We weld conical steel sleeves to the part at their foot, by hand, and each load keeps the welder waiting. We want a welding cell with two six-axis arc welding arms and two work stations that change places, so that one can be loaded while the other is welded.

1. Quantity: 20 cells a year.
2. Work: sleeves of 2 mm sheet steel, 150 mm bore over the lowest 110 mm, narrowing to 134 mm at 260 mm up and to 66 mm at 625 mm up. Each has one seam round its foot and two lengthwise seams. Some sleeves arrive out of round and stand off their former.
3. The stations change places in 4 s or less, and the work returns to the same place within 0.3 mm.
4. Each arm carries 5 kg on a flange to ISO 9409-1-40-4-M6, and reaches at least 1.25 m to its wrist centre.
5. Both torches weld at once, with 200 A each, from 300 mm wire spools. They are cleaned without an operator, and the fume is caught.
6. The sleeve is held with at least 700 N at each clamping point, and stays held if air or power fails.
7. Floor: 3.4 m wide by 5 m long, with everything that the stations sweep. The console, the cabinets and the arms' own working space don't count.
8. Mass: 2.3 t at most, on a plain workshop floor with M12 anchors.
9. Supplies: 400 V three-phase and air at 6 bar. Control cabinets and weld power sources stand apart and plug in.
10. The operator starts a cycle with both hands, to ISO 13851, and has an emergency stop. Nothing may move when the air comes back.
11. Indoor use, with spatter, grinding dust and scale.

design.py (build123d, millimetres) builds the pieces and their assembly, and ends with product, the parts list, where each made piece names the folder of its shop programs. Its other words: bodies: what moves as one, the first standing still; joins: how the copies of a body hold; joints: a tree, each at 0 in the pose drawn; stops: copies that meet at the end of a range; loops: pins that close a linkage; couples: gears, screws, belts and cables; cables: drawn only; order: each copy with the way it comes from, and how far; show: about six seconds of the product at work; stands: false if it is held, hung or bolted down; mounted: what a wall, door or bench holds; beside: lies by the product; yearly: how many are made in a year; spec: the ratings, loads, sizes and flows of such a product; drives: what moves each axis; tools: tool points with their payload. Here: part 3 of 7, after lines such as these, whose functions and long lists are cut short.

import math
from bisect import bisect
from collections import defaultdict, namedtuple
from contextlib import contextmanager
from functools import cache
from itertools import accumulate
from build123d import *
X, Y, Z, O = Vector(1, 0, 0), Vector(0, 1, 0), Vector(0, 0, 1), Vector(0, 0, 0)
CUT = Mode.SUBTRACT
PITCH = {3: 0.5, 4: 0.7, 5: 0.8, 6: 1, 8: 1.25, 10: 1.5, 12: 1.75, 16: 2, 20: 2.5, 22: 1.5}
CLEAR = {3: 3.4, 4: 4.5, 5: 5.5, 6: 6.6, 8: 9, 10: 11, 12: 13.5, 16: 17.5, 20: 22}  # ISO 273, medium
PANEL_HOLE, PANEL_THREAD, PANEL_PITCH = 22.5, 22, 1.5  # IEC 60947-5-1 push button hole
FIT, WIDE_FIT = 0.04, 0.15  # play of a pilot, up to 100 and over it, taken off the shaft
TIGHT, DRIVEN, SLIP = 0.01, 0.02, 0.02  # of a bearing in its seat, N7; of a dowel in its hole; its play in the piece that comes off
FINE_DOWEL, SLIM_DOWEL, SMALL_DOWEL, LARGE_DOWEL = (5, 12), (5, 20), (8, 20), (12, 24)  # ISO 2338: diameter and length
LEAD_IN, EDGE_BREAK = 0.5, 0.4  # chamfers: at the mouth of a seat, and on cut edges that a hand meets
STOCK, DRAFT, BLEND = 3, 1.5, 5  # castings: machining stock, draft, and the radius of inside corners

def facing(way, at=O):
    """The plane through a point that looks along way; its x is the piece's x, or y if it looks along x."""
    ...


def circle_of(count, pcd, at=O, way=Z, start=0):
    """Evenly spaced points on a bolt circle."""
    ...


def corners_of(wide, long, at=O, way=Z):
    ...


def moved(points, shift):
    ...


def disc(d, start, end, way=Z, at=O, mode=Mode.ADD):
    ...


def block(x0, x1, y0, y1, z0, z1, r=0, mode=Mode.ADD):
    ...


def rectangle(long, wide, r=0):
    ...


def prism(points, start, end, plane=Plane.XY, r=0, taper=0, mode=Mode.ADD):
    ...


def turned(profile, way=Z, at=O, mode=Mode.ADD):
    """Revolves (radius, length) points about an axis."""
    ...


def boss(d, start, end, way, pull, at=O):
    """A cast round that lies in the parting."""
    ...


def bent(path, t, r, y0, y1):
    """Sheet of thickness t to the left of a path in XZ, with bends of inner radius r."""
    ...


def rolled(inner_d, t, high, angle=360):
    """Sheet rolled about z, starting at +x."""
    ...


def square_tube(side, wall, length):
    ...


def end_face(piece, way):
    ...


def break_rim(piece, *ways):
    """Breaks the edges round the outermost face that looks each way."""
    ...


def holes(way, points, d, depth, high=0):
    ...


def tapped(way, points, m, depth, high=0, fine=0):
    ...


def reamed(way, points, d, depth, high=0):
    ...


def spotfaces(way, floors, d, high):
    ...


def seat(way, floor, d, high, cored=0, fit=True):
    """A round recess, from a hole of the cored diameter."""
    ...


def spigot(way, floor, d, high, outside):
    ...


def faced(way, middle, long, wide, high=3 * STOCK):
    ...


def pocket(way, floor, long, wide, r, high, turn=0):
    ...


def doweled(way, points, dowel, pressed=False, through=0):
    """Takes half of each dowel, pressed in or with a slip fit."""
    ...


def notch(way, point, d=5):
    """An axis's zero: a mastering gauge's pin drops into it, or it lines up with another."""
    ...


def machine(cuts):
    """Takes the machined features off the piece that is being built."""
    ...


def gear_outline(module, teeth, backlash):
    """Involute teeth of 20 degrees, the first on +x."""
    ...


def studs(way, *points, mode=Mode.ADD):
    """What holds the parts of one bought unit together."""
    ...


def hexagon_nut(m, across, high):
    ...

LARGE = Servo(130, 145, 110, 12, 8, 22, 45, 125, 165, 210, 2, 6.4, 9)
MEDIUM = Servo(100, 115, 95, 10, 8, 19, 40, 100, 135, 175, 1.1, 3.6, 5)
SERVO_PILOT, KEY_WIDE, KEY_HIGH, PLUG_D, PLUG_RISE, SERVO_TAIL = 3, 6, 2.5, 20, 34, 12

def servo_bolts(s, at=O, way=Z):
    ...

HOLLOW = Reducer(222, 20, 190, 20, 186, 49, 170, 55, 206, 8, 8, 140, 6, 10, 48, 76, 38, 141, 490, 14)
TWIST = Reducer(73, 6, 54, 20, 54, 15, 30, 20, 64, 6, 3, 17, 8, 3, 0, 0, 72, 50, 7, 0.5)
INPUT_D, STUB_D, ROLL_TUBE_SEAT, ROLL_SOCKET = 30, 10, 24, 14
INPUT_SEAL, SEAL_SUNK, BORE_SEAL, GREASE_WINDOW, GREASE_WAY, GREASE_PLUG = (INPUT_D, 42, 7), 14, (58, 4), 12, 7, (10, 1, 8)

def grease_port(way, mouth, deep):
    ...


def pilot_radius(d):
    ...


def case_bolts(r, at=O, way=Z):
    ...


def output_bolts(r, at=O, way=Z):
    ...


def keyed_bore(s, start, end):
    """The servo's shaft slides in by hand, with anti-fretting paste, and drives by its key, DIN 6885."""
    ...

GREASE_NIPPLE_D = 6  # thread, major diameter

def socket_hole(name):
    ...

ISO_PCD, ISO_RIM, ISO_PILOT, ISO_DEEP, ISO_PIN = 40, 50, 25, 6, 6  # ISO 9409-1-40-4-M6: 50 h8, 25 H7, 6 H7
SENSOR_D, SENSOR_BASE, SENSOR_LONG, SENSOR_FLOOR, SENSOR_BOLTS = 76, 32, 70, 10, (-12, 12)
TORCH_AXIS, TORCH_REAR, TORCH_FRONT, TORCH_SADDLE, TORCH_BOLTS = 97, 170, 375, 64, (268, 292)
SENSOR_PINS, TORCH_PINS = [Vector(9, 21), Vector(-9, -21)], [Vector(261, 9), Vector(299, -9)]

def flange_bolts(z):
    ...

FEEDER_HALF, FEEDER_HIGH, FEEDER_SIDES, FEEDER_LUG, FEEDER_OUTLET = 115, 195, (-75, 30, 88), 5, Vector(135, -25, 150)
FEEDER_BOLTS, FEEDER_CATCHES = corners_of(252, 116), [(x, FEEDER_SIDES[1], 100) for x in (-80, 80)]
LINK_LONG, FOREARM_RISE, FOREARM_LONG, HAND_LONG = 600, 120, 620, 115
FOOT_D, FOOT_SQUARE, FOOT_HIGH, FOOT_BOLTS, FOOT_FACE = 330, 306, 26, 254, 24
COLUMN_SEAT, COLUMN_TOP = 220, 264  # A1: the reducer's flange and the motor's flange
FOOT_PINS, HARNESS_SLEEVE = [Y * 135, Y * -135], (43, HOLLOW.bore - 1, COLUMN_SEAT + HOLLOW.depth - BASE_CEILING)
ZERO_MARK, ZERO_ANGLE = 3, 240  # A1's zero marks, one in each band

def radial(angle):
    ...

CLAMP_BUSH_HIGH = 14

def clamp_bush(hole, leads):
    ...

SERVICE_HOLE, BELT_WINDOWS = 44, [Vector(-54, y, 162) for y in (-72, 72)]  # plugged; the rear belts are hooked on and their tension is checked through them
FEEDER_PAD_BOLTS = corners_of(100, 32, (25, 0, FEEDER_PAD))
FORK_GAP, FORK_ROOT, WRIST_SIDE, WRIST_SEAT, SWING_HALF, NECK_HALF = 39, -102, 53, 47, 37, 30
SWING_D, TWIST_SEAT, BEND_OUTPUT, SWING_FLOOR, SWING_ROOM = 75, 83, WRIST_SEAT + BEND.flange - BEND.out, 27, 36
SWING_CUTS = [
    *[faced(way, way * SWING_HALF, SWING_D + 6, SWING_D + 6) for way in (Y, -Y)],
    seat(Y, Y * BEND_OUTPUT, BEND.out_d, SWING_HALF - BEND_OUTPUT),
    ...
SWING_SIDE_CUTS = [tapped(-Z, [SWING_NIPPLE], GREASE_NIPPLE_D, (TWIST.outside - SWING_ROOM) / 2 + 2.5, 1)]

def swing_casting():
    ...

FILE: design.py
@cache
def swing_core():
    """The gear room, with prints through the nose and the support bearing's seat."""
    with BuildPart() as core:
        boss(SWING_ROOM, 5, TWIST_SEAT + 35, X, Z)
        boss(SWING_ROOM - 2, -SWING_HALF - 35, SWING_FLOOR - 4, Y, Z)
    return core.part


@cache
def make_swing_frame():
    with BuildPart() as frame:
        add(swing_casting())
        add(swing_core(), mode=CUT)
        machine(SWING_CUTS + SWING_SIDE_CUTS)
    return frame.part


FLANGE_D, FLANGE_REAR, FLANGE_FLOOR = ISO_RIM - FIT / 2, TWIST_SEAT + TWIST.out - HAND_LONG - 2, -ISO_DEEP - TWIST.out_m  # along z from its face; the screws' heads lie under the recess
FLANGE_PROFILE = [(0, FLANGE_REAR + 2), (TWIST.out_d / 2, FLANGE_REAR + 2), (TWIST.out_d / 2, FLANGE_REAR + 0.4), (TWIST.out_d / 2 + 0.4, FLANGE_REAR), (FLANGE_D / 2 - 0.5, FLANGE_REAR), (FLANGE_D / 2, FLANGE_REAR + 0.5),
                  (FLANGE_D / 2, -0.5), (FLANGE_D / 2 - 0.5, 0), (ISO_PILOT / 2 + 0.4, 0), (ISO_PILOT / 2, -0.4), (ISO_PILOT / 2, FLANGE_FLOOR), (0, FLANGE_FLOOR)]
FLANGE_CUTS = [holes(Z, output_bolts(TWIST, Z * FLANGE_FLOOR), CLEAR[3], 4), tapped(Z, flange_bolts(0), 6, 2 - FLANGE_REAR), reamed(Z, [X * ISO_PCD / 2], ISO_PIN, 7)]
FLANGE_SIDE_CUTS = [notch(-X, (-FLANGE_D / 2, 0, FLANGE_REAR + 3), ZERO_MARK)]


@cache
def make_tool_flange():
    """ISO 9409-1-40-4-M6."""
    with BuildPart() as flange:
        turned(FLANGE_PROFILE)
        machine(FLANGE_CUTS + FLANGE_SIDE_CUTS)
    return flange.part


# ---------------------------------------------------------------- torch and feeder brackets
BRACKET_X, BRACKET_T, BRACKET_WIDE, BRACKET_TOP = HAND_LONG + SENSOR_LONG, 14, 30, TORCH_SADDLE - 8

TORCH_BRACKET = [(BRACKET_X, -30, 2), (BRACKET_X + BRACKET_T, -30, 2), (BRACKET_X + BRACKET_T, 24, 10), (222, BRACKET_TOP - BRACKET_T, 10), (306, BRACKET_TOP - BRACKET_T, 2), (306, BRACKET_TOP, 2), (214, BRACKET_TOP, 10), (BRACKET_X, 32, 10)]
TORCH_BRACKET_CUTS = [holes(X, [(BRACKET_X + BRACKET_T, z, BRACKET_WIDE / 2) for z in SENSOR_BOLTS], CLEAR[6], BRACKET_T + 1),
                      holes(Y, [(x, BRACKET_TOP, BRACKET_WIDE / 2) for x in TORCH_BOLTS], CLEAR[6], BRACKET_T + 1),
                      doweled(-X, [(BRACKET_X, p.Y, BRACKET_WIDE / 2 - p.X) for p in SENSOR_PINS], FINE_DOWEL, pressed=True, through=BRACKET_T + 1),
                      doweled(Y, [(p.X, BRACKET_TOP, BRACKET_WIDE / 2 - p.Y) for p in TORCH_PINS], FINE_DOWEL, pressed=True, through=BRACKET_T)]


@cache
def make_torch_bracket():
    with BuildPart() as bracket:
        prism(TORCH_BRACKET, 0, BRACKET_WIDE)
        machine(TORCH_BRACKET_CUTS)
    return bracket.part


FEEDER_RISE, FEEDER_PLATE_T = 40, 4
FEEDER_PATH = [(-75, FEEDER_RISE), (-38, FEEDER_RISE), (-38, 0), (38, 0), (38, FEEDER_RISE), (75, FEEDER_RISE)]


@cache
def make_feeder_bracket():
    """Its x is the arm's y, and its y points backward."""
    with BuildPart() as bracket:
        bent(FEEDER_PATH, FEEDER_PLATE_T, FEEDER_PLATE_T, -FEEDER_HALF - 22, FEEDER_HALF + 22)
        for p in FEEDER_PAD_BOLTS:
            disc(CLEAR[8], 0, FEEDER_PLATE_T, at=(p.Y, -p.X, 0), mode=CUT)
        for p in FEEDER_BOLTS:
            disc(CLEAR[6], 0, FEEDER_PLATE_T, at=(p.Y, p.X, FEEDER_RISE), mode=CUT)
    return bracket.part


# ================================================================ skid: x across it, y from its near edge
# Its pads and both ends of each pedestal are faced after welding, and left bare and oiled.
SKID_HALF, SKID_LONG, RAIL, RAIL_WALL, PAD_T, DECK_T = 825, 2470, 140, 5, 20, 4
SKID_TOP = PAD_T + RAIL
PAD_TOP = SKID_TOP + PAD_T
CROSS_RAILS, CROSS_RAIL_LONG = (70, 720, 1150, 1580, 1920, SKID_LONG - 70), 2 * (SKID_HALF - RAIL)
BEAM_AT, BEAM_PAD = Vector(0, 390, 0), 740
ARM_X, ARM_Y, ARM_PAD = 538, 2150, (248, 1850)  # the pad's inner and near edge
OUTRIGGER_Y, OUTRIGGER_PAD, CORNER_PAD, DECK_SEAM = 1580, (670, 220), (630, 150), 300
DECK_GAP = 1  # from a deck plate to each pad, and to the middle of a seam
FOOT_PLATE, FOOT_PLATES = (400, 130), [(735, 65), (SKID_HALF - 30, SKID_LONG - 65)]
# In a terminal box on the left rail, with the lead from each: two weld returns, three motors, the beam's signals, the other signals
INLETS = [("Weld socket", 16), ("Weld socket", 16), ("Power socket A", 12), ("Power socket B", 12), ("Power socket C", 12), ("Signal socket A", 14), ("Signal socket B", 14)]
INLET_PLACES, INLET_HIGH, INLET_HOLE = [65 * (k - 3) for k in range(len(INLETS))], PAD_T + RAIL / 2, 25
TERMINAL_AT, TERMINAL_DEEP, TERMINAL_HALF, TERMINAL_HIGH, TERMINAL_T = Vector(-SKID_HALF, BEAM_AT.Y, INLET_HIGH), 120, 250, 55, 2
TERMINAL_BOLTS = corners_of(2 * TERMINAL_HALF + 30, 70, way=X)
TERMINAL_LID_BOLTS = corners_of(TERMINAL_DEEP - 16, 2 * TERMINAL_HALF - 16, (-TERMINAL_DEEP / 2, 0, TERMINAL_HIGH))
AIR_UNIT_AT, AIR_UNIT_BOLTS, AIR_UNIT_T, AIR_UNIT_AXIS, AIR_UNIT_HALF = Vector(-SKID_HALF, 1770, INLET_HIGH), corners_of(70, 40, way=X), 3, Vector(-45, 0, 170), 115
SKID_EARTH, EARTH_LEAD, AIR_HOSE, END_GLAND = 720, 5, 10, Vector(-45, TERMINAL_HALF, 0)
# The other signals and the air branch in two blocks on the same rail
SIGNAL_BOX_AT, MANIFOLD_AT, RAIL_BLOCK, RAIL_BLOCK_BOLTS = Vector(-SKID_HALF, 900, 100), Vector(-SKID_HALF, 1200, 100), (50, 65, 25), [Y * 80, Y * -80]
# Hatches in the left deck, over the beam's cable clamp, and in the beam's hidden side, at each table's motor
PORT_HATCH, PORT_COVER, PORT_BOLTS, DECK_HATCH_AT = (200, 110), (236, 146), [*corners_of(90, 128), X * 109, X * -109], Vector(470, BEAM_AT.Y, DECK_T)
HATCH_DECK_CUTS = [tapped(Z, [DECK_HATCH_AT + p.rotate(Axis.Z, 90) for p in PORT_BOLTS], 5, DECK_T + 2)]


def plate(outline, t, openings=(), r=0):
    """Flat, from z = 0 up, with round openings given as (points, diameter)."""
    prism(outline, 0, t, r=r)
    for points, d in openings:
        for p in points:
            disc(d, 0, t, at=(Vector(p).X, Vector(p).Y, 0), mode=CUT)


def through(points, m, t):
    """Tapped through a plate."""
    return tapped(Z, [(Vector(p).X, Vector(p).Y, t) for p in points], m, t + 2 * PITCH[m])


@cache
def make_side_rail():
    with BuildPart() as rail:
        square_tube(RAIL, RAIL_WALL, SKID_LONG)
        chamfer([edge for way in (Z, -Z) for edge in end_face(rail, way).edges()], EDGE_BREAK)
    return rail.part


SOCKET_RAIL_CUTS = [*[holes(way, [way * RAIL / 2 + Z * (TERMINAL_AT.Y + y) for y in INLET_PLACES[:-1]], INLET_HOLE, RAIL_WALL + 1) for way in (X, -X)],
                    *[tapped(-X, [(-RAIL / 2, INLET_HIGH - unit.Z - p.Z, unit.Y + p.Y) for p in bolts], 6, RAIL_WALL + 2)
                      for unit, bolts in ((TERMINAL_AT, TERMINAL_BOLTS), (AIR_UNIT_AT, AIR_UNIT_BOLTS), (SIGNAL_BOX_AT, RAIL_BLOCK_BOLTS), (MANIFOLD_AT, RAIL_BLOCK_BOLTS))],
                    tapped(-X, [(-RAIL / 2, 0, SKID_EARTH)], 5, RAIL_WALL + 2)]


@cache
def make_socket_rail():
    with BuildPart() as rail:
        add(make_side_rail())
        machine(SOCKET_RAIL_CUTS)
    return rail.part


@cache
def make_terminal_box():
    """Its back lies on x = 0, and its glands reach into the rail."""
    with BuildPart() as box:
        block(-TERMINAL_DEEP, 0, -TERMINAL_HALF, TERMINAL_HALF, -TERMINAL_HIGH, TERMINAL_HIGH)
        block(TERMINAL_T - TERMINAL_DEEP, -TERMINAL_T, TERMINAL_T - TERMINAL_HALF, TERMINAL_HALF - TERMINAL_T, TERMINAL_T - TERMINAL_HIGH, TERMINAL_HIGH, mode=CUT)
        block(-TERMINAL_T, 0, -TERMINAL_HALF - 28, TERMINAL_HALF + 28, -48, 48)
        for p in TERMINAL_BOLTS:
            disc(CLEAR[6], -TERMINAL_T, 0, X, p, CUT)
        for p in TERMINAL_LID_BOLTS:
            block(p.X - 7, p.X + 7, p.Y - 7, p.Y + 7, p.Z - 14, p.Z)
            disc(5, -11, 0, at=p, mode=CUT)
        for y, (name, d) in zip(INLET_PLACES, INLETS):
            way, gland = (X, Y * y) if y < INLET_PLACES[-1] else (Y, END_GLAND + Y * 12)
            disc(socket_hole(name), -TERMINAL_DEEP, TERMINAL_T - TERMINAL_DEEP, X, Y * y, CUT)
            disc(INLET_HOLE - 1, -20, RAIL_WALL + 3, way, gland)
            disc(d, -20, RAIL_WALL + 3, way, gland, CUT)
    return box.part


@cache
def make_terminal_lid():
    with BuildPart() as lid:
        block(-TERMINAL_DEEP, 0, -TERMINAL_HALF, TERMINAL_HALF, TERMINAL_HIGH, TERMINAL_HIGH + TERMINAL_T, r=2)
        for p in TERMINAL_LID_BOLTS:
            disc(CLEAR[5], 0, TERMINAL_T, at=p, mode=CUT)
    return lid.part


@cache
def make_air_unit():
    """On its bracket. From the inlet at +y: lockable shut-off valve, filter-regulator, safety exhaust valve."""
    x, _, z = AIR_UNIT_AXIS
    with BuildPart() as unit:
        block(-AIR_UNIT_T, 0, -50, 50, -35, z + 25)
        block(x, -AIR_UNIT_T, -50, 50, z - 20, z + 20)
        for y0, y1, low, high in ((40, 100, -32, 32), (-25, 37, -32, 32), (-100, -28, -45, 85)):
            block(x - 31, x + 31, y0, y1, z + low, z + high, r=5)
        disc(22, -AIR_UNIT_HALF, AIR_UNIT_HALF + 20, Y, AIR_UNIT_AXIS)
        for d, y, start, end in ((44, 70, 32, 62), (48, 6, 32, 95), (52, 6, -125, -32), (40, -64, -120, -45)):  # two knobs, the bowl and the silencer
            disc(d, start, end, at=AIR_UNIT_AXIS + Y * y)
        disc(42, 31, 52, -X, AIR_UNIT_AXIS + Y * 6)  # gauge
        for p in AIR_UNIT_BOLTS:
            disc(CLEAR[6], -AIR_UNIT_T, 0, X, p, CUT)
    return unit.part


@cache
def make_rail_block(ports):
    """A distribution box or a manifold; its back lies on x = 0, and its ports look down."""
    deep, half, high = RAIL_BLOCK
    with BuildPart() as branch:
        block(-deep, 0, -half, half, 6 - high, high, r=4)
        block(-AIR_UNIT_T, 0, -half - 25, half + 25, -12, 12)
        for k in range(ports):
            disc(14, -high, 6 - high, at=(12 - deep, 18 * (k - (ports - 1) / 2), 0))
        for p in RAIL_BLOCK_BOLTS:
            disc(CLEAR[6], -AIR_UNIT_T, 0, X, p, CUT)
    return branch.part


@cache
def make_cross_rail():
    with BuildPart() as rail:
        square_tube(RAIL, RAIL_WALL, CROSS_RAIL_LONG)
    return rail.part


@cache
def make_foot_plate():
    with BuildPart() as foot:
        plate(rectangle(*FOOT_PLATE, 3), PAD_T, [(corners_of(36, 70, X * (FOOT_PLATE[0] / 2 - 40)), 14.5)])  # M12 floor anchors
    return foot.part


@cache
def make_side_deck():
    edge, pad, seam, far = SKID_HALF - 2 * RAIL_WALL, BEAM_PAD / 2 + DECK_GAP, DECK_SEAM + DECK_GAP, ARM_PAD[1] - DECK_GAP
    corner, bay, half = (CORNER_PAD[0] - DECK_GAP, CORNER_PAD[1] + DECK_GAP), OUTRIGGER_PAD[0] - DECK_GAP, OUTRIGGER_PAD[1] / 2 + DECK_GAP
    with BuildPart() as deck:
        plate([(pad, 10), (corner[0], 10), corner, (edge, corner[1]), (edge, OUTRIGGER_Y - half), (bay, OUTRIGGER_Y - half),
               (bay, OUTRIGGER_Y + half), (edge, OUTRIGGER_Y + half), (edge, far), (seam, far), (seam, BEAM_AT.Y + pad), (pad, BEAM_AT.Y + pad)], DECK_T)
        break_rim(deck, Z, -Z)
    return deck.part


@cache
def make_hatch_deck():
    with BuildPart() as deck:
        add(make_side_deck())
        with BuildSketch(Plane(DECK_HATCH_AT)):
            SlotOverall(*PORT_HATCH, rotation=90)
        extrude(amount=-DECK_T, mode=CUT)
        machine(HATCH_DECK_CUTS)
    return deck.part


@cache
def make_middle_deck():
    seam, pad_x, pad_y = (v - DECK_GAP for v in (DECK_SEAM, *ARM_PAD))
    half = [(seam, BEAM_AT.Y + BEAM_PAD / 2 + DECK_GAP), (seam, pad_y), (pad_x, pad_y), (pad_x, SKID_LONG - 10)]
    with BuildPart() as deck:
        plate(half + [(-x, y) for x, y in half[::-1]], DECK_T)
        break_rim(deck, Z, -Z)
    return deck.part


CORNER_PAD_SIZE = (SKID_HALF - CORNER_PAD[0], CORNER_PAD[1])


@cache
def make_corner_pad():
    with BuildPart() as pad:
        plate(rectangle(*CORNER_PAD_SIZE), PAD_T, [([(CORNER_PAD_SIZE[0] / 2 - 45, -30)], 20)])
        break_rim(pad, Z)
    return pad.part


PEDESTAL, PEDESTAL_WALL, PEDESTAL_TOP, PEDESTAL_FLANGE, PEDESTAL_BOLTS = 340, 8, 485, 450, corners_of(394, 394)
PEDESTAL_HIGH, PEDESTAL_WASHER = PEDESTAL_TOP - PAD_TOP - 2 * PAD_T, (17, 30, 3)  # ISO 7089
ARM_PAD_SIZE = (2 * (ARM_X - ARM_PAD[0]), 2 * (ARM_Y - ARM_PAD[1]))
PEDESTAL_PINS = [Y * 200, Y * -200]
ARM_PAD_CUTS = [through(PEDESTAL_BOLTS, 16, PAD_T), doweled(Z, moved(PEDESTAL_PINS, Z * PAD_T), LARGE_DOWEL, pressed=True)]
PEDESTAL_FLANGE_CUTS = [holes(-Z, PEDESTAL_BOLTS, CLEAR[16], PAD_T + 1), doweled(-Z, PEDESTAL_PINS, LARGE_DOWEL)]
PEDESTAL_TOP_CUTS = [through(corners_of(FOOT_BOLTS, FOOT_BOLTS), 12, PAD_T), doweled(Z, moved(FOOT_PINS, Z * PAD_T), LARGE_DOWEL, pressed=True)]


@cache
def make_arm_pad():
    with BuildPart() as pad:
        plate(rectangle(*ARM_PAD_SIZE), PAD_T, [([O], 280)])
        break_rim(pad, Z, -Z)
        machine(ARM_PAD_CUTS)
    return pad.part


@cache
def make_pedestal_flange():
    with BuildPart() as flange:
        plate(rectangle(PEDESTAL_FLANGE, PEDESTAL_FLANGE, 20), PAD_T, [([O], 280)])
        break_rim(flange, Z)
        machine(PEDESTAL_FLANGE_CUTS)
    return flange.part


@cache
def make_pedestal_tube():
    with BuildPart() as tube:
        square_tube(PEDESTAL, PEDESTAL_WALL, PEDESTAL_HIGH)
    return tube.part


@cache
def make_pedestal_top():
    with BuildPart() as top:
        plate(rectangle(PEDESTAL + 20, PEDESTAL + 20, 12), PAD_T, [([O], 180)])  # the harness's loop hangs through it
        break_rim(top, Z, -Z)
        machine(PEDESTAL_TOP_CUTS)
    return top.part


# ---------------------------------------------------------------- outriggers and torch cleaners
POST, POST_WALL, PLATE_T, OUTRIGGER_ENDS, POST_X, POST_TOP = 80, 4, 10, (680, 1462), 1385, 600
OUTRIGGER_FOOT, OUTRIGGER_BOLTS, POST_PLATE, POST_BOLTS = (140, 150), corners_of(105, 116), 140, corners_of(108, 108)
OUTRIGGER_X = (OUTRIGGER_PAD[0] + SKID_HALF) / 2
POST_SEAT = PAD_TOP + 2 * PLATE_T + POST
POST_LONG = POST_TOP - POST_SEAT - 2 * PLATE_T
OUTRIGGER_PAD_CUTS = [through(OUTRIGGER_BOLTS, 10, PAD_T)]
POST_SEAT_CUTS = [through(POST_BOLTS, 10, PLATE_T)]
OUTRIGGER_OUTLET, OUTRIGGER_CLIP = 900, Vector(963, -POST / 2, -24)  # the cleaner's hose and lead run inside it, and drop out before the rail
OUTRIGGER_CUTS = [holes(-Y, [(0, -POST / 2, OUTRIGGER_OUTLET - OUTRIGGER_ENDS[0])], INLET_HOLE, POST_WALL + 1),
                  tapped(-X, [(OUTRIGGER_CLIP.Y, OUTRIGGER_CLIP.Z, OUTRIGGER_CLIP.X - OUTRIGGER_ENDS[0])], 5, POST_WALL + 2)]
REGULATOR_AT, REGULATOR_BOLTS, REGULATOR_T, REGULATOR_AXIS = Vector(POST / 2, 0, 150), [Y * 25, Y * -25], 3, X * 24
POST_CUTS = [tapped(X, moved(REGULATOR_BOLTS, REGULATOR_AT), 5, POST_WALL + 2)]


@cache
def make_outrigger_pad():
    with BuildPart() as pad:
        plate(rectangle(SKID_HALF - OUTRIGGER_PAD[0], OUTRIGGER_PAD[1]), PAD_T)
        break_rim(pad, Z)
        machine(OUTRIGGER_PAD_CUTS)
    return pad.part


@cache
def make_outrigger_foot():
    with BuildPart() as foot:
        plate(rectangle(*OUTRIGGER_FOOT, 8), PLATE_T, [(OUTRIGGER_BOLTS, CLEAR[10])])
    return foot.part


@cache
def make_outrigger():
    with BuildPart() as tube:
        square_tube(POST, POST_WALL, OUTRIGGER_ENDS[1] - OUTRIGGER_ENDS[0])
        machine(OUTRIGGER_CUTS)
    return tube.part


@cache
def make_post_seat():
    with BuildPart() as seat_plate:
        plate(rectangle(POST_PLATE, POST_PLATE, 8), PLATE_T, [([O], 20)])
        machine(POST_SEAT_CUTS)
    return seat_plate.part


@cache
def make_post_flange():
    with BuildPart() as flange:
        plate(rectangle(POST_PLATE, POST_PLATE, 8), PLATE_T, [(POST_BOLTS, CLEAR[10])])
    return flange.part


@cache
def make_post():
    with BuildPart() as tube:
        square_tube(POST, POST_WALL, POST_LONG)
        machine(POST_CUTS)
    return tube.part


@cache
def make_regulator():
    """The cleaner's filter-regulator, with its bracket on x = 0."""
    with BuildPart() as regulator:
        block(0, REGULATOR_T, -32, 32, -12, 12)
        block(REGULATOR_T, 42, -17, 17, -18, 18, r=4)
        turned([(0, -68), (13, -68, 8), (13, -18), (0, -18)], Z, REGULATOR_AXIS)  # bowl
        turned([(0, 42), (16, 42), (16, 60), (14, 60), (14, 58), (0, 58)], X)  # gauge
        studs(-Z, REGULATOR_AXIS + Z * 18, mode=CUT)
        for p in REGULATOR_BOLTS:
            disc(CLEAR[5], 0, REGULATOR_T, X, p, CUT)
    return regulator.part


@cache
def make_knob(d):
    with BuildPart() as knob:
        turned([(0, 0), (7, 0), (7, 8), (d / 2, 8), (d / 2, 22, 4), (0, 22)])
        studs(-Z, O)
    return knob.part


CLEANER_HALF, CLEANER_HIGH, CLEANER_FOOT = 44, 360, 10
CLEANER_KNOB = Vector(56, 35, CLEANER_HIGH)
HEAD_STUDS, CUTTER_STUDS = ([(x, 0, z) for z in (200, 270)] for x in (CLEANER_HALF, 112))


@cache
def make_cleaner_body():
    """Stands on z = 0 and works toward +x."""
    with BuildPart() as cleaner:
        block(-POST_PLATE / 2 + 4, POST_PLATE / 2 - 4, -POST_PLATE / 2 + 4, POST_PLATE / 2 - 4, 0, CLEANER_FOOT, r=8)
        block(-CLEANER_HALF, CLEANER_HALF, -62, 62, CLEANER_FOOT, CLEANER_HIGH, r=24)
        block(-CLEANER_HALF, CLEANER_HALF, -62, 62, 215, CLEANER_HIGH, r=4)
        block(-30, 5, 58, 64, 60, 200, mode=CUT)  # valve recess
        for side in (-1, 1):
            block(-CLEANER_HALF + 2, -2, side * 62 - 2, side * 62 + 2, 200, 255)  # valve cover
        for z in (55, 336):  # cover screws
            for side in (-1, 1):
                disc(10, 62, 65, Y * side, (-10, 0, z))
                disc(8, CLEANER_HALF, CLEANER_HALF + 2, -X, (0, side * 32, z))
        studs(-X, *HEAD_STUDS, mode=CUT)
        for p in POST_BOLTS:
            disc(CLEAR[10], 0, CLEANER_FOOT, at=p, mode=CUT)
    return cleaner.part


@cache
def make_cleaner_head():
    """Nozzle clamp, reamer and its air motor."""
    with BuildPart() as head:
        block(CLEANER_HALF, 112, -38, 38, 180, 290, r=4)
        block(CLEANER_HALF, 108, -45, 45, 295, CLEANER_HIGH, r=3)
        block(CLEANER_HALF, 60, -20, 20, 100, 300)
        block(CLEANER_HALF, 116, -36, 36, 92, 120, r=3)
        for side in (-1, 1):
            block(83, 86, side * 45 - 3, side * 45 + 3, 295, CLEANER_HIGH, mode=CUT)  # between the clamp's jaws
            for z in (195, 275):  # the guard's screws
                disc(8, 38, 41, Y * side, (CLEANER_HALF + 12, 0, z))
        disc(48, 20, 180, at=(84, 0, 0))
        disc(30, 305, CLEANER_HIGH, at=(84, 0, 0), mode=CUT)
        studs(-X, *HEAD_STUDS)
        studs(-X, *CUTTER_STUDS, mode=CUT)
        studs(-Z, CLEANER_KNOB, mode=CUT)
    return head.part


@cache
def make_cleaner_cutter():
    """Wire cutter and sprayer, with the tray for spatter under them."""
    with BuildPart() as cutter:
        block(112, 205, -40, 40, 125, 288, r=4)
        block(120, 175, -25, 25, 288, 305, r=3)
        block(116, 121, -15, 15, -45, 125)
        prism(rectangle(130, 130, 6), -35, -115, Plane((140, 0, 0)), taper=18)
        prism(rectangle(124, 124, 4), -35, -112, Plane((140, 0, 0)), taper=18, mode=CUT)
        block(76, 121, -15, 15, -35, -31)
        studs(-X, *CUTTER_STUDS)
    return cutter.part


# ================================================================ positioner: y along the beam from its axis, z from the floor
MODULE, RING_TEETH, PINION_TEETH, BACKLASH, GEARBOX_RATIO = 5, 128, 24, 0.1, 50
PINION_AT = X * (MODULE * (RING_TEETH + PINION_TEETH) / 2)
RACE_D, RING_HIGH, RING_BORE, OUTER_PCD, INNER_PCD, RING_BOLTS, RING_FACE = 540, 48, 460, 590, 496, 12, 520
DRIVE_PLATE, RING_TOP, DRIVE_TOP, GUARD_R, PINION_GUARD_R, GUARD_LOW, GUARD_T = 235, 240, 260, 335, 88, 186, 2
GUARD_GAP, PINION_GUARD_ARC, TONGUE, CABLE_HOLE = 13, 248, (498, 165), 120
DRIVE_T, DRIVE_EAR = DRIVE_TOP - DRIVE_PLATE, (360, 292)
RING_NIPPLE, SERVICE_HOLES = X * -INNER_PCD / 2, circle_of(2, 604, start=150)  # as the beam swings, these pass over all the outer ring's screws and teeth
# At each station the servo presses a dog of the drive plate on a stop bolt with 900 N m, and then the brake shuts, so the mesh's play doesn't reach the work.
# The bolt is a shock absorber with a hard stop sleeve, so it also catches a beam that arrives at speed. A stop's x points from the bolt's face into the dog.
STATIONS, STOP_R, STOP_ANGLE, STOP_AXIS, STOP_THREAD, STOP_BOLT_LONG, STOP_BOLT_HEAD = (0, 180), 390, 40, 27, (25, 1.5), 115, 10
STOP_FLATS, STOP_NUT, STOP_PLUNGER = 30, 8, 16
STOP_BLOCK, STOP_BLOCK_X, STOP_BLOCK_SEAT, STOP_BLOCK_BOLTS, DOG = (40, 86, 46), -34, 33, [Y * 28, Y * -28], (50, 40, 25)
STOP_LEADS, STOP_LEAD_HOLE = [Vector(side * 350, -230, PAD_TOP) for side in (1, -1)], 18
STOP_BLOCK_CUTS = [spotfaces(Z, moved(STOP_BLOCK_BOLTS, Z * STOP_BLOCK_SEAT), 20, STOP_BLOCK[2] - STOP_BLOCK_SEAT), holes(-Z, STOP_BLOCK_BOLTS, CLEAR[12], STOP_BLOCK_SEAT + 1)]
STOP_BLOCK_SIDE_CUTS = [tapped(X, [(STOP_BLOCK[0] / 2, 0, STOP_AXIS)], STOP_THREAD[0], STOP_BLOCK[0] + 3, fine=STOP_THREAD[1])]


def stop_place(station):
    side = -1 if station else 1
    return Rot(0, 0, station - side * STOP_ANGLE) * Pos(STOP_R, 0, PAD_TOP) * Rot(0, 0, side * 90)


BEAM_PAD_CUTS = [through([*circle_of(RING_BOLTS, OUTER_PCD), *[(stop_place(station) * Pos(p + X * STOP_BLOCK_X)).position for station in STATIONS for p in STOP_BLOCK_BOLTS]], 12, PAD_T),
                 holes(Z, moved(STOP_LEADS, Z * -SKID_TOP), STOP_LEAD_HOLE, PAD_T + 1)]


@cache
def make_beam_pad():
    with BuildPart() as pad:
        plate(rectangle(BEAM_PAD, BEAM_PAD), PAD_T, [([O], RING_BORE)])
        break_rim(pad, Z)
        machine(BEAM_PAD_CUTS)
    return pad.part


@cache
def make_stop_block():
    with BuildPart() as stop:
        prism(rectangle(*STOP_BLOCK[:2]), 0, STOP_BLOCK[2])
        machine(STOP_BLOCK_CUTS + STOP_BLOCK_SIDE_CUTS)
    return stop.part


@cache
def make_stop_bolt():
    """Its face lies on z = 0."""
    with BuildPart() as bolt:
        hexagon_nut(STOP_PLUNGER + 1, STOP_FLATS, -STOP_BOLT_HEAD)
        disc(STOP_THREAD[0], -STOP_BOLT_LONG, -STOP_BOLT_HEAD)
        disc(STOP_PLUNGER, -STOP_BOLT_HEAD, 0)
    return bolt.part


@cache
def make_stop_nut():
    with BuildPart() as nut:
        hexagon_nut(STOP_THREAD[0], STOP_FLATS, STOP_NUT)
    return nut.part


@cache
def make_stop_dog():
    with BuildPart() as dog:
        plate(rectangle(*DOG[:2]), DOG[2])
    return dog.part


@cache
def make_slewing_ring_outer():
    with BuildPart() as ring:
        extrude(gear_outline(MODULE, RING_TEETH, BACKLASH), amount=RING_HIGH)
        disc(RACE_D + 1, 0, RING_HIGH, mode=CUT)
        disc(RACE_D + 16, 18, 38, mode=CUT)  # raceway
        machine([holes(Z, circle_of(RING_BOLTS, OUTER_PCD), CLEAR[12], 1, RING_HIGH), spotfaces(Z, circle_of(RING_BOLTS, OUTER_PCD, Z * (RING_HIGH - 13)), 20, 13)])
    return ring.part


@cache
def make_slewing_ring_inner():
    race, top = RACE_D / 2, RING_TOP - PAD_TOP
    with BuildPart() as ring:
        turned([(RING_BORE / 2, 8), (race, 8), (race, 18.05), (race + 7.95, 18.05), (race + 7.95, 37.95), (race, 37.95), (race, top - 8), (RING_FACE / 2, top - 8), (RING_FACE / 2, top),
                (RING_BORE / 2 + 1, top), (RING_BORE / 2, top - 1)])
        disc(GREASE_NIPPLE_D, 26, top, at=RING_NIPPLE, mode=CUT)  # grease way to the race
        disc(4, 0, race, -X, RING_NIPPLE + Z * 29, CUT)
        for p in circle_of(RING_BOLTS, INNER_PCD, start=15):
            disc(12, top - 24, top, at=p, mode=CUT)
    return ring.part


GEARBOX_BOLTS, GEARBOX_PILOT, GEARBOX_AXIS, GEARBOX_INPUT, GEARBOX_FLANGE, GEARBOX_SHAFT = corners_of(112, 112), 132, 95, -100, 15, 40  # the pinion lifts out through the pilot's bore
SLEEVE_SUNK = 8  # the gearbox's input, behind the motor's flange
# The gearbox's pilot slides 1.5 each way in a radial slot, whose flanks take the tooth force. A set screw in a lug moves it in, until the mesh has 0.2 of backlash at the
# ring's marked high point, and then takes the 3 kN that part the teeth. The flange's holes are wide enough for that, and thick washers cover them.
GEARBOX_HALF, GEARBOX_HOLE, MESH_TRAVEL, SETTING_LUG, SETTING_SCREW, SETTING_HIGH, SETTING_NUT = 70, 14, 1.5, (40, 26, 15), (10, 30), 11, (16, 5)
SETTING_LUG_CUTS = [through([Y * SETTING_HIGH], SETTING_SCREW[0], SETTING_LUG[2])]
VALVES_AT, VALVE_BOLTS = Vector(400, 125, 0), [Vector(-62, 0), Vector(62, 0)]
BOX_SCREWS, BOX_SCREW_Z, BOX_FEET = (-130, 0, 130), (DRIVE_PLATE + DRIVE_TOP) / 2, [Vector(180, -240), Vector(180, 240)]
DRIVE_PLATE_BOLTS = circle_of(RING_BOLTS, INNER_PCD, Z * DRIVE_T, start=15)
DRIVE_PLATE_SEATS = [spigot(-Z, Z * (RING_TOP - DRIVE_PLATE), 2 * pilot_radius(RING_BORE), RING_TOP - DRIVE_PLATE, RING_FACE + 4),  # cut after welding, in one set-up
                     pocket(-Z, PINION_AT + Z * (DRIVE_T + 1), GEARBOX_PILOT + 2 * MESH_TRAVEL, GEARBOX_PILOT, GEARBOX_PILOT / 2, DRIVE_T + 1)]
DRIVE_PLATE_CUTS = [holes(Z, DRIVE_PLATE_BOLTS, CLEAR[12], DRIVE_T + 1), through(moved(GEARBOX_BOLTS, PINION_AT), 10, DRIVE_T), through([*moved(VALVE_BOLTS, VALVES_AT), RING_NIPPLE], 6, DRIVE_T), through(BOX_FEET, 8, DRIVE_T),
                    tapped(X, [(TONGUE[0], y, BOX_SCREW_Z - DRIVE_PLATE) for y in BOX_SCREWS], 6, 12)]


@cache
def drive_plate_blank():
    with BuildPart() as blank:
        disc(2 * GUARD_R + 10, 0, DRIVE_T)
        plate([(0, -DRIVE_EAR[1]), (DRIVE_EAR[0], -DRIVE_EAR[1], 6), (TONGUE[0], -TONGUE[1], 6), (TONGUE[0], DRIVE_EAR[1]), (0, DRIVE_EAR[1])], DRIVE_T,
              [([O], CABLE_HOLE), ([PINION_AT], GEARBOX_PILOT - 6), (SERVICE_HOLES, SERVICE_HOLE)])
    return blank.part


@cache
def make_drive_plate():
    with BuildPart() as drive:
        add(drive_plate_blank())
        machine(DRIVE_PLATE_SEATS + DRIVE_PLATE_CUTS)
    return drive.part


@cache
def make_setting_lug():
    wide, high, t = SETTING_LUG
    with BuildPart() as lug:
        plate([(-wide / 2, 0), (wide / 2, 0), (wide / 2, high, 6), (-wide / 2, high, 6)], t)
        machine(SETTING_LUG_CUTS)
    return lug.part


@cache
def make_setting_nut():
    with BuildPart() as nut:
        hexagon_nut(SETTING_SCREW[0], *SETTING_NUT)
    return nut.part


@cache
def make_service_plug(hole):
    r = hole / 2
    with BuildPart() as plug:
        turned([(0, 0), (r - 3, 0), (r - 3, -12), (r - 0.5, -12), (r + 0.4, -10), (r + 0.4, 0), (r + 3, 0), (r + 3, 2.5, 1), (0, 2.5)])
    return plug.part


@cache
def make_ring_guard():
    with BuildPart() as guard:
        rolled(2 * (GUARD_R - GUARD_T), GUARD_T, DRIVE_PLATE - GUARD_LOW, 360 - 2 * GUARD_GAP)
    return guard.part


@cache
def make_pinion_guard():
    with BuildPart() as guard:
        rolled(2 * (PINION_GUARD_R - GUARD_T), GUARD_T, DRIVE_PLATE - GUARD_LOW, PINION_GUARD_ARC)
    return guard.part


@cache
def make_guard_floor():
    """Shuts the pinion's guard from below."""
    with BuildPart() as floor:
        disc(2 * PINION_GUARD_R, 0, GUARD_T)
        disc(2 * (GUARD_R + 1), 0, GUARD_T, at=-PINION_AT, mode=CUT)
    return floor.part


BEAM_LOW, BEAM_TOP, BEAM_HALF, BEAM_END, BEAM_T, BEAM_BEND, BEAM_KNEE, BEAM_END_LOW = 320, 555, 150, 960, 6, 10, 510, 476
HUB_D, HUB_BORE, HUB_BOLTS = 280, 180, corners_of(100, 200)
HUB_HIGH, HUB_PINS, HUB_DOWEL = BEAM_LOW - DRIVE_TOP, [X * 115, X * -115], (12, 50)
BEAM_HUB_PROFILE = [(HUB_BORE / 2, 0), (HUB_D / 2, 0), (HUB_D / 2, HUB_HIGH + STOCK), (HUB_BORE / 2, HUB_HIGH + STOCK)]
BEAM_HUB_CUTS = [faced(Z, Z * HUB_HIGH, HUB_D + 4, HUB_D + 4), doweled(Z, moved(HUB_PINS, Z * HUB_HIGH), HUB_DOWEL, pressed=True),  # after welding
                 holes(Z, moved(HUB_BOLTS, Z * HUB_HIGH), CLEAR[6], HUB_HIGH + 1), tapped(Z, moved(HUB_BOLTS, Z * HUB_HIGH), 16, 32)]


@cache
def beam_hub_blank():
    with BuildPart() as blank:
        turned(BEAM_HUB_PROFILE)
    return blank.part


@cache
def make_beam_hub():
    with BuildPart() as hub:
        add(beam_hub_blank())
        machine(BEAM_HUB_CUTS)
    return hub.part


PINION_LOW, PINION_WIDE, PINION_LONG, PINION_HUB, PINION_RECESS, PINION_KEY = GUARD_LOW + 1, 46, 59, 64, (54, 15), (12, 3.3)
END_WASHER = (11, 50, 4)
PINION_PROFILE = [(PINION_RECESS[0] / 2, 0), (MODULE * (PINION_TEETH + 2) / 2, 0), (MODULE * (PINION_TEETH + 2) / 2, PINION_WIDE), (PINION_HUB / 2, PINION_WIDE), (PINION_HUB / 2, PINION_LONG),
                  (GEARBOX_SHAFT / 2 + LEAD_IN, PINION_LONG), (GEARBOX_SHAFT / 2, PINION_LONG - LEAD_IN), (GEARBOX_SHAFT / 2, PINION_RECESS[1]), (PINION_RECESS[0] / 2, PINION_RECESS[1])]


@cache
def make_pinion():
    with BuildPart() as pinion:
        extrude(gear_outline(MODULE, PINION_TEETH, BACKLASH), amount=PINION_WIDE)
        disc(PINION_HUB, PINION_WIDE, PINION_LONG)
        machine([seat(Z, O, GEARBOX_SHAFT, PINION_LONG)])
        disc(PINION_RECESS[0], 0, PINION_RECESS[1], mode=CUT)
        block(0, GEARBOX_SHAFT / 2 + PINION_KEY[1], -PINION_KEY[0] / 2, PINION_KEY[0] / 2, 0, PINION_LONG, mode=CUT)  # DIN 6885
    return pinion.part


@cache
def make_gearbox_case():
    """Right-angle gearbox on z = 0."""
    with BuildPart() as case:
        block(-GEARBOX_HALF, GEARBOX_HALF, -GEARBOX_HALF, GEARBOX_HALF, 0, GEARBOX_FLANGE, r=8)
        block(-46, 46, -46, 46, GEARBOX_FLANGE, 155, r=10)
        disc(2 * pilot_radius(GEARBOX_PILOT), -12, 0)
        disc(92, 0, -GEARBOX_INPUT - 18, -Y, Z * GEARBOX_AXIS)
        prism([(x, z + GEARBOX_AXIS, r) for x, z, r in rectangle(LARGE.side, LARGE.side, 5)], -GEARBOX_INPUT - 18, -GEARBOX_INPUT, Plane.XZ)
        disc(LARGE.pilot, -GEARBOX_INPUT - SERVO_PILOT - 0.5, -GEARBOX_INPUT, -Y, Z * GEARBOX_AXIS, CUT)
        disc(INPUT_D + 4.1, 15, -GEARBOX_INPUT - SLEEVE_SUNK + 0.1, -Y, Z * GEARBOX_AXIS, CUT)
        disc(INPUT_D, 15, -GEARBOX_INPUT, -Y, Z * GEARBOX_AXIS, CUT)  # leaves the shoulder that keeps the input sleeve in
        disc(GEARBOX_SHAFT + 10.1, -12, 120, mode=CUT)
        disc(GEARBOX_SHAFT + 18.1, 19.9, 40.1, mode=CUT)
        for p in GEARBOX_BOLTS:
            disc(GEARBOX_HOLE, 0, GEARBOX_FLANGE, at=p, mode=CUT)
        for p in servo_bolts(LARGE, (0, GEARBOX_INPUT, GEARBOX_AXIS), Y):
            disc(LARGE.m, 0, 18, Y, p, CUT)
    return case.part


GEARBOX_NOSE = PINION_LOW + PINION_RECESS[1] + 0.5 - DRIVE_TOP


@cache
def make_gearbox_shaft():
    shoulder = PINION_LOW + PINION_LONG - DRIVE_TOP
    with BuildPart() as shaft:
        disc(GEARBOX_SHAFT - SLIP, GEARBOX_NOSE, shoulder)
        disc(GEARBOX_SHAFT + 10, shoulder, 119)
        disc(GEARBOX_SHAFT + 18, 20, 40)
        disc(GEARBOX_SHAFT + 12, GEARBOX_AXIS - 17.1, GEARBOX_AXIS + 17.1, mode=CUT)
        disc(36, GEARBOX_AXIS - 17.1, GEARBOX_AXIS + 17.1)  # between the bevel wheel and the upper bearing
        block(0, GEARBOX_SHAFT / 2 + 3, (SLIP - PINION_KEY[0]) / 2, (PINION_KEY[0] - SLIP) / 2, GEARBOX_NOSE + 2, shoulder - 2)
        disc(10, GEARBOX_NOSE, GEARBOX_NOSE + 25, mode=CUT)
    return shaft.part


@cache
def make_gearbox_input():
    """Along z from the motor's flange."""
    with BuildPart() as sleeve:
        disc(INPUT_D + 4, SLEEVE_SUNK, -GEARBOX_INPUT - 18.1)
        keyed_bore(LARGE, SLEEVE_SUNK, LARGE.reach + 1)
    return sleeve.part


@cache
def make_valve_island():
    with BuildPart() as valves:
        block(-70, 70, -32, 32, 0, 22, r=3)
        for k in range(5):
            block(-49 + 20 * k, -31 + 20 * k, -32, 32, 22, 75, r=2)
        for p in VALVE_BOLTS:
            disc(CLEAR[6], 0, 22, at=p, mode=CUT)
    return valves.part

# ---------------------------------------------------------------- beam
TABLE_Y, TABLE_PAD_T, RIB_Y, HATCH, HATCH_COVER, COVER_T = 540, 12, 270, (380, 150), (430, 200), 3
BEAM_IN = BEAM_HALF - BEAM_T
BEAM_PATH = [(-BEAM_IN, BEAM_LOW), (-BEAM_IN, BEAM_TOP - BEAM_T), (BEAM_IN, BEAM_TOP - BEAM_T), (BEAM_IN, BEAM_LOW)]
BEAM_FLOOR_PATH = [(-BEAM_END + 2, BEAM_END_LOW), (-BEAM_KNEE, BEAM_LOW), (BEAM_KNEE, BEAM_LOW), (BEAM_END - 2, BEAM_END_LOW)]
HATCH_BOLTS = [(x, y) for x in (-88, 88) for y in (-110, 0, 110)] + [(0, -203), (0, 203)]
TABLE_OPENING = rectangle(210, 220, 30)
TABLE_MOTOR = Vector(0, -HOLLOW.offset, 0)
TABLE_OPENING_AT = TABLE_MOTOR * 0.55
BEAM_SIDE_HOLES, BEAM_SIDE_HOLE = [(-230, 430), (230, 430), (0, 400)], 64  # along the beam, and up
BEAM_CLIPS = [Vector(BEAM_HALF, y, z) for y, z in ((-687, 430), (-512, 352), (-167, 506), (0, 506), (167, 506))]
END_RIBS, END_RIB_HIGH = (820, 900), 40  # under each end pad, from wall to wall
MOTOR_HATCHES = [facing(-X, (-BEAM_HALF, y, 462)) for y in (-TABLE_Y, TABLE_Y)]
BEAM_SHELL_CUTS = [tapped(Z, [(x, y, BEAM_TOP) for x, y in HATCH_BOLTS], 5, BEAM_T + 2), tapped(X, BEAM_CLIPS, 5, BEAM_T + 2),
                   tapped(-X, [hatch.from_local_coords(p) for hatch in MOTOR_HATCHES for p in PORT_BOLTS], 5, BEAM_T + 2)]


@cache
def beam_shell_blank():
    with BuildPart() as shell:
        bent(BEAM_PATH, BEAM_T, BEAM_BEND, -BEAM_END, BEAM_END)
        prism([(-BEAM_END, BEAM_END_LOW), *BEAM_FLOOR_PATH[1:3], (BEAM_END, BEAM_END_LOW), (BEAM_END, BEAM_TOP), (-BEAM_END, BEAM_TOP)], -BEAM_HALF, BEAM_HALF, Plane.YZ, mode=Mode.INTERSECT)
        with BuildSketch(Plane.XY.offset(BEAM_TOP)):
            SlotOverall(*HATCH, rotation=90)
        extrude(amount=-BEAM_T, mode=CUT)
        for y in (-TABLE_Y, TABLE_Y):
            prism(TABLE_OPENING, BEAM_TOP - BEAM_T, BEAM_TOP, Plane(TABLE_OPENING_AT + Y * y), mode=CUT)
        for y, z in BEAM_SIDE_HOLES:
            disc(BEAM_SIDE_HOLE, -BEAM_HALF if y else 0, BEAM_HALF, X, (0, y, z), CUT)
        with BuildSketch(*MOTOR_HATCHES):
            SlotOverall(*PORT_HATCH)
        extrude(amount=-BEAM_T, mode=CUT)
    return shell.part


@cache
def make_beam_shell():
    with BuildPart() as shell:
        add(beam_shell_blank())
        hems = [edge for way in (X, -X) for edge in end_face(shell, way).outer_wire().edges().sort_by(Axis.Z)[:3]]
        chamfer(hems + [edge for way in (Y, -Y) for edge in end_face(shell, way).edges()], EDGE_BREAK)
        machine(BEAM_SHELL_CUTS)
    return shell.part


@cache
def make_beam_floor():
    """Its x runs along the beam."""
    with BuildPart() as floor:
        bent(BEAM_FLOOR_PATH, BEAM_T, BEAM_BEND, -BEAM_IN, BEAM_IN)
        disc(CABLE_HOLE, BEAM_LOW, BEAM_LOW + BEAM_T, mode=CUT)
        for p in HUB_BOLTS + HUB_PINS:
            disc(CLEAR[16], BEAM_LOW, BEAM_LOW + BEAM_T, at=(p.Y, p.X, 0), mode=CUT)
    return floor.part


HUB_PLATE_LONG, HUB_PLATE_TOP, BEAM_EARTH = 280, BEAM_LOW + BEAM_T + PAD_T, Vector(0, 90)
LEAD_SIZES, LEAD_RING, LEAD_SPREAD = [*[d for _, d in INLETS[:-1]], AIR_HOSE, EARTH_LEAD], 18, 26  # the beam's leads lie on these radii in both clamps and in their loop
BEAM_LEADS = [(d, radial(360 * (end - d / 2) / sum(LEAD_SIZES) - 120)) for d, end in zip(LEAD_SIZES, accumulate(LEAD_SIZES))]
HUB_PLATE_CUTS = [through([BEAM_EARTH], 5, PAD_T), doweled(-Z, HUB_PINS, HUB_DOWEL, through=PAD_T)]


@cache
def make_hub_plate():
    """Leads the side walls' load to the hub's screws."""
    with BuildPart() as doubler:
        plate(rectangle(2 * BEAM_IN, HUB_PLATE_LONG), PAD_T, [([O], CABLE_HOLE), (HUB_BOLTS, CLEAR[16])])
        machine(HUB_PLATE_CUTS)
    return doubler.part


# The beam's cable way. The leads hang from a clamp on the swing's axis, high in the beam, down through the hub, and sag in an open loop to the tray and its fixed clamp.
# Nothing ties or sheathes them between the two clamps, so each twists by itself along the whole loop. They are rated for 180 degrees a metre each way, and laid
# untwisted at mid-swing.
HANGER_LOW, HANGER_HALF, CLAMP_COLLAR, LOOP_BEND, MID_SWING = 465, 50, 76, 160, sum(STATIONS) / 2
TRAY_LOW, TRAY_T, TRAY_END, TRAY_BRACKET_X, TRAY_BRACKET = 30, 2, -80, -440, (100, 105)
TRAY_NEAR, TRAY_FAR, TRAY_RAIL, TRAY_NOTCH = -215, CROSS_RAILS[1] - RAIL / 2 - BEAM_AT.Y, RAIL - SKID_HALF, (50, 70)  # the air hose and the earth lead come up through the notch
TRAY = [(TRAY_RAIL, TRAY_NEAR), (TRAY_END, TRAY_NEAR, 10), (TRAY_END, TRAY_FAR), (TRAY_RAIL + TRAY_NOTCH[0], TRAY_FAR),
        (TRAY_RAIL + TRAY_NOTCH[0], TRAY_FAR - TRAY_NOTCH[1], 10), (TRAY_RAIL, TRAY_FAR - TRAY_NOTCH[1])]


@cache
def make_cable_tray():
    with BuildPart() as tray:
        plate(TRAY, TRAY_T)
        break_rim(tray, Z, -Z)
    return tray.part


@cache
def make_tray_bracket():
    """Its hole lies at the origin."""
    half, low = TRAY_BRACKET[0] / 2, TRAY_LOW + TRAY_T - INLET_HIGH
    with BuildPart() as bracket:
        plate([(-half, low), (half, low), (half, low + TRAY_BRACKET[1], 20), (-half, low + TRAY_BRACKET[1], 20)], BEAM_T, [([O], BEAM_SIDE_HOLE)])
    return bracket.part


@cache
def make_tray_clamp():
    with BuildPart() as bush:
        clamp_bush(BEAM_SIDE_HOLE, [(d, p * LEAD_RING) for d, p in BEAM_LEADS])
    return bush.part


@cache
def make_cable_hanger():
    """Stands out from the beam's wall, under the hatch, with its hole on the swing's axis."""
    with BuildPart() as hanger:
        plate([(-BEAM_IN, -HANGER_HALF), (HANGER_HALF, -HANGER_HALF, 30), (HANGER_HALF, HANGER_HALF, 30), (-BEAM_IN, HANGER_HALF)], PLATE_T, [([O], BEAM_SIDE_HOLE)])
    return hanger.part


@cache
def make_beam_cable_clamp():
    """Grips the leads at the top of their loop."""
    with BuildPart() as bush:
        disc(CLAMP_COLLAR, PLATE_T, CLAMP_BUSH_HIGH)
        clamp_bush(BEAM_SIDE_HOLE, [(d, p * LEAD_RING) for d, p in BEAM_LEADS])
    return bush.part


def rib_outline(low):
    top = BEAM_TOP - BEAM_T
    return [(-BEAM_IN, low), (BEAM_IN, low), (BEAM_IN, top - 14), (BEAM_IN - 14, top), (14 - BEAM_IN, top), (-BEAM_IN, top - 14)]


@cache
def make_beam_rib():
    with BuildPart() as rib:
        plate(rib_outline(BEAM_LOW + BEAM_T), BEAM_T, [([(0, (BEAM_LOW + BEAM_TOP) / 2)], 160)])
    return rib.part


@cache
def make_end_rib():
    """Leads the pusher's moment into the beam's side walls."""
    with BuildPart() as rib:
        plate(rib_outline(BEAM_TOP - BEAM_T - END_RIB_HIGH), PLATE_T)
    return rib.part


@cache
def make_hatch_cover():
    with BuildPart() as cover:
        with BuildSketch():
            SlotOverall(*HATCH_COVER, rotation=90)
            with Locations(*HATCH_BOLTS):
                Circle(CLEAR[5] / 2, mode=CUT)
        extrude(amount=COVER_T)
        break_rim(cover, Z)
    return cover.part


@cache
def make_port_cover():
    with BuildPart() as cover:
        with BuildSketch():
            SlotOverall(*PORT_COVER)
            with Locations(*PORT_BOLTS):
                Circle(CLEAR[5] / 2, mode=CUT)
        extrude(amount=COVER_T)
    return cover.part


# ---------------------------------------------------------------- side box over the swing drive
# The leads and the air valve pass through slots that are open below, so it lifts off with everything connected.
BOX_X, BOX_Y, BOX_Z, BOX_T, BOX_VALVE = (202, TONGUE[0]), (-430, 307), (230, 518), 2, (275, 300)
BOX_PATH = [(BOX_X[0], DRIVE_TOP + 16), (BOX_X[0], BOX_Z[1]), (BOX_X[1], BOX_Z[1]), (BOX_X[1], BOX_Z[0])]
VALVE_TAB, VALVE_TAB_T = 34, 6


def arch(y, z, wide, low):
    """Upright from low, and round over a point."""
    return [(y - wide / 2, low), (y + wide / 2, low), (y + wide / 2, z + wide / 2, wide / 2 - 1), (y - wide / 2, z + wide / 2, wide / 2 - 1)]


@cache
def make_side_box():
    with BuildPart() as box:
        bent(BOX_PATH, BOX_T, BOX_T, *BOX_Y)
        for y in BOX_SCREWS:
            disc(CLEAR[6], 0, BOX_T, X, (BOX_X[1], y, BOX_SCREW_Z), CUT)
        prism(arch(*BOX_VALVE, VALVE_TAB + 4, 0), BOX_X[1], BOX_X[1] + BOX_T, Plane.YZ, mode=CUT)
        prism(arch(*BEAM_SIDE_HOLES[2], BEAM_SIDE_HOLE + 26, 0), BOX_X[0] - BOX_T, BOX_X[0], Plane.YZ, mode=CUT)
    return box.part


@cache
def make_valve_tab():
    """Carries the air valve on the drive plate's edge."""
    with BuildPart() as tab:
        plate(arch(*BOX_VALVE, VALVE_TAB, DRIVE_PLATE), VALVE_TAB_T, [([BOX_VALVE], PANEL_HOLE)])
    return tab.part


BOX_FOOT, BOX_FOOT_T = 2 * (BOX_X[0] - BOX_T - BOX_FEET[0].X), 25
BOX_FOOT_CUTS = [holes(Z, [Z * BOX_FOOT_T], CLEAR[8], BOX_FOOT_T + 1)]


@cache
def make_box_foot():
    with BuildPart() as foot:
        plate(rectangle(BOX_FOOT, BOX_FOOT), BOX_FOOT_T)
        machine(BOX_FOOT_CUTS)
    return foot.part


@cache
def make_box_end():
    with BuildPart() as end:
        plate([(BOX_X[0], BOX_Z[0]), (BOX_X[1], BOX_Z[0]), (BOX_X[1], BOX_Z[1], BOX_T), (BOX_X[0], BOX_Z[1], BOX_T)], BOX_T)
    return end.part


# ---------------------------------------------------------------- tables: z along the table's axis, from the floor
HOUSING_LOW, HOUSING_TOP, HOUSING_FLANGE, TABLE_PLATE_T = BEAM_TOP + TABLE_PAD_T, 695, 10, 30
TABLE_SEAT = HOUSING_TOP + TABLE_PLATE_T
TABLE_DECK = TABLE_SEAT - (COLUMN_TOP - COLUMN_SEAT)


def cut_corners(half, rear, front, wide, narrow, r):
    """An oblong with two large corners cut off at its -y end and two small ones at the other."""
    right = [(half - wide * 0.8, -rear), (half, wide - rear), (half, front - narrow), (half - narrow, front)]
    return [(x, y, r) for x, y in right + [(-x, y) for x, y in right[::-1]]]


HOUSING_WALL, HOUSING_FOOT, HOUSING_ROOM = cut_corners(134, 188, 178, 100, 48, 8), cut_corners(136, 192, 182, 66, 12, 8), cut_corners(123, 177, 167, 93, 42, 8)
TABLE_PLATE_OUTLINE, TABLE_PAD_OUTLINE = cut_corners(128, 182, 180, 98, 46, 30), cut_corners(134, 200, 190, 60, 10, 4)
HOUSING_BOLTS, TABLE_PLATE_BOLTS = [Vector(x * s, y) for s in (-1, 1) for x, y in ((104, -150), (120, 166))], [Vector(x * s, y) for s in (-1, 1) for x, y in ((52, -148), (86, 128))]
MOTOR_WASHER = (8.4, 16, 1.6)  # ISO 7089
UNION_D, UNION_BOLTS, BRUSH_BOLTS, BRUSH_R = 40, [Vector(-36, 0), Vector(36, 0)], [Vector(-35, 160), Vector(35, 160)], 205
HOUSING_PINS, TABLE_PLATE_PINS, TABLE_CASE_PIN = [Vector(-118, -125), Vector(118, -125)], [Vector(100, -70), Vector(-100, 100)], Y * HOLLOW.pcd / 2
VENT_THREAD, VENT_DEEP, HOUSING_VENTS = 20, 8, [(X, Vector(132, 10, 656)), (-Y, Vector(-20, -186, 656))]
TABLE_PAD_CUTS = [through(HOUSING_BOLTS, 8, TABLE_PAD_T), doweled(Z, moved(HOUSING_PINS, Z * TABLE_PAD_T), SMALL_DOWEL, pressed=True, through=TABLE_PAD_T)]
HOUSING_DEEP, HOUSING_SEATS = HOUSING_TOP - TABLE_DECK, moved(HOUSING_BOLTS, Z * (HOUSING_LOW + HOUSING_FLANGE - 1))
HOUSING_CUTS = [
    faced(-Z, (0, -5, HOUSING_LOW), 284, 386),
    doweled(-Z, moved(HOUSING_PINS, Z * HOUSING_LOW), SMALL_DOWEL, through=HOUSING_FLANGE),
    pocket(-Z, TABLE_MOTOR * 0.7 + Z * TABLE_DECK, 112, 164, 10, STOCK + 1),
    seat(-Z, TABLE_MOTOR + Z * (TABLE_DECK + SERVO_PILOT + 0.5), MEDIUM.pilot, SERVO_PILOT + 0.5),
    faced(Z, (0, -5, HOUSING_TOP), 276, 376),
    doweled(Z, moved(TABLE_PLATE_PINS, Z * HOUSING_TOP), SMALL_DOWEL, pressed=True),
    spotfaces(Z, [TABLE_MOTOR + Z * (TABLE_DECK - 4)], INPUT_SEAL[1] + 2, HOUSING_DEEP + 4),
    spotfaces(Z, [Z * (TABLE_DECK - 4)], UNION_D + 1, HOUSING_DEEP + 4),
    *[tapped(Z, moved(points, Z * HOUSING_TOP), m, HOUSING_DEEP + 6) for points, m in ((servo_bolts(MEDIUM, TABLE_MOTOR), MEDIUM.m), (UNION_BOLTS, 5), (TABLE_PLATE_BOLTS, 8))]]
HOUSING_FOOT_CUTS = [spotfaces(Z, HOUSING_SEATS, 15, 3), holes(Z, HOUSING_SEATS, CLEAR[8], HOUSING_FLANGE + STOCK, 1)]
HOUSING_SIDE_CUTS = [tapped(way, [p], VENT_THREAD, VENT_DEEP + 7, 1, PANEL_PITCH) for way, p in HOUSING_VENTS]
TABLE_PLATE_FLOOR = TABLE_PLATE_T - HOLLOW.depth - 1  # the plate is the floor of the grease room, and carries the input's seal
TABLE_PORTS = [(way, way * TABLE_PLATE_OUTLINE[1][0] + Z * (TABLE_PLATE_FLOOR + 1)) for way in (X, -X)]
TABLE_PLATE_CUTS = [seat(Z, Z * TABLE_PLATE_FLOOR, HOLLOW.body, HOLLOW.depth + 1, UNION_D + 1), seat(-Z, TABLE_MOTOR + Z * INPUT_SEAL[2], *INPUT_SEAL[1:]),
                    spotfaces(-Z, [TABLE_MOTOR + Z * (TABLE_PLATE_FLOOR + 1)], INPUT_D + 4, TABLE_PLATE_FLOOR + 1),
                    through(case_bolts(HOLLOW), HOLLOW.m, TABLE_PLATE_T),
                    tapped(Z, [p * side + Z * TABLE_PLATE_T for p in BRUSH_BOLTS for side in (-1, 1)], 6, 12), holes(Z, moved(TABLE_PLATE_BOLTS, Z * TABLE_PLATE_T), CLEAR[8], TABLE_PLATE_T + 1),
                    spotfaces(Z, moved(TABLE_PLATE_BOLTS, Z * (TABLE_PLATE_T - 9)), 14, 9), doweled(Z, moved(TABLE_PLATE_PINS, Z * TABLE_PLATE_T), SMALL_DOWEL, through=TABLE_PLATE_T),
                    doweled(Z, [TABLE_CASE_PIN + Z * TABLE_PLATE_T], SMALL_DOWEL, pressed=True)]
TABLE_PLATE_SIDE_CUTS = [notch(X, (TABLE_PLATE_OUTLINE[1][0], 0, TABLE_PLATE_T - 6), ZERO_MARK), *[cut for way, p in TABLE_PORTS for cut in grease_port(way, p, 64)]]
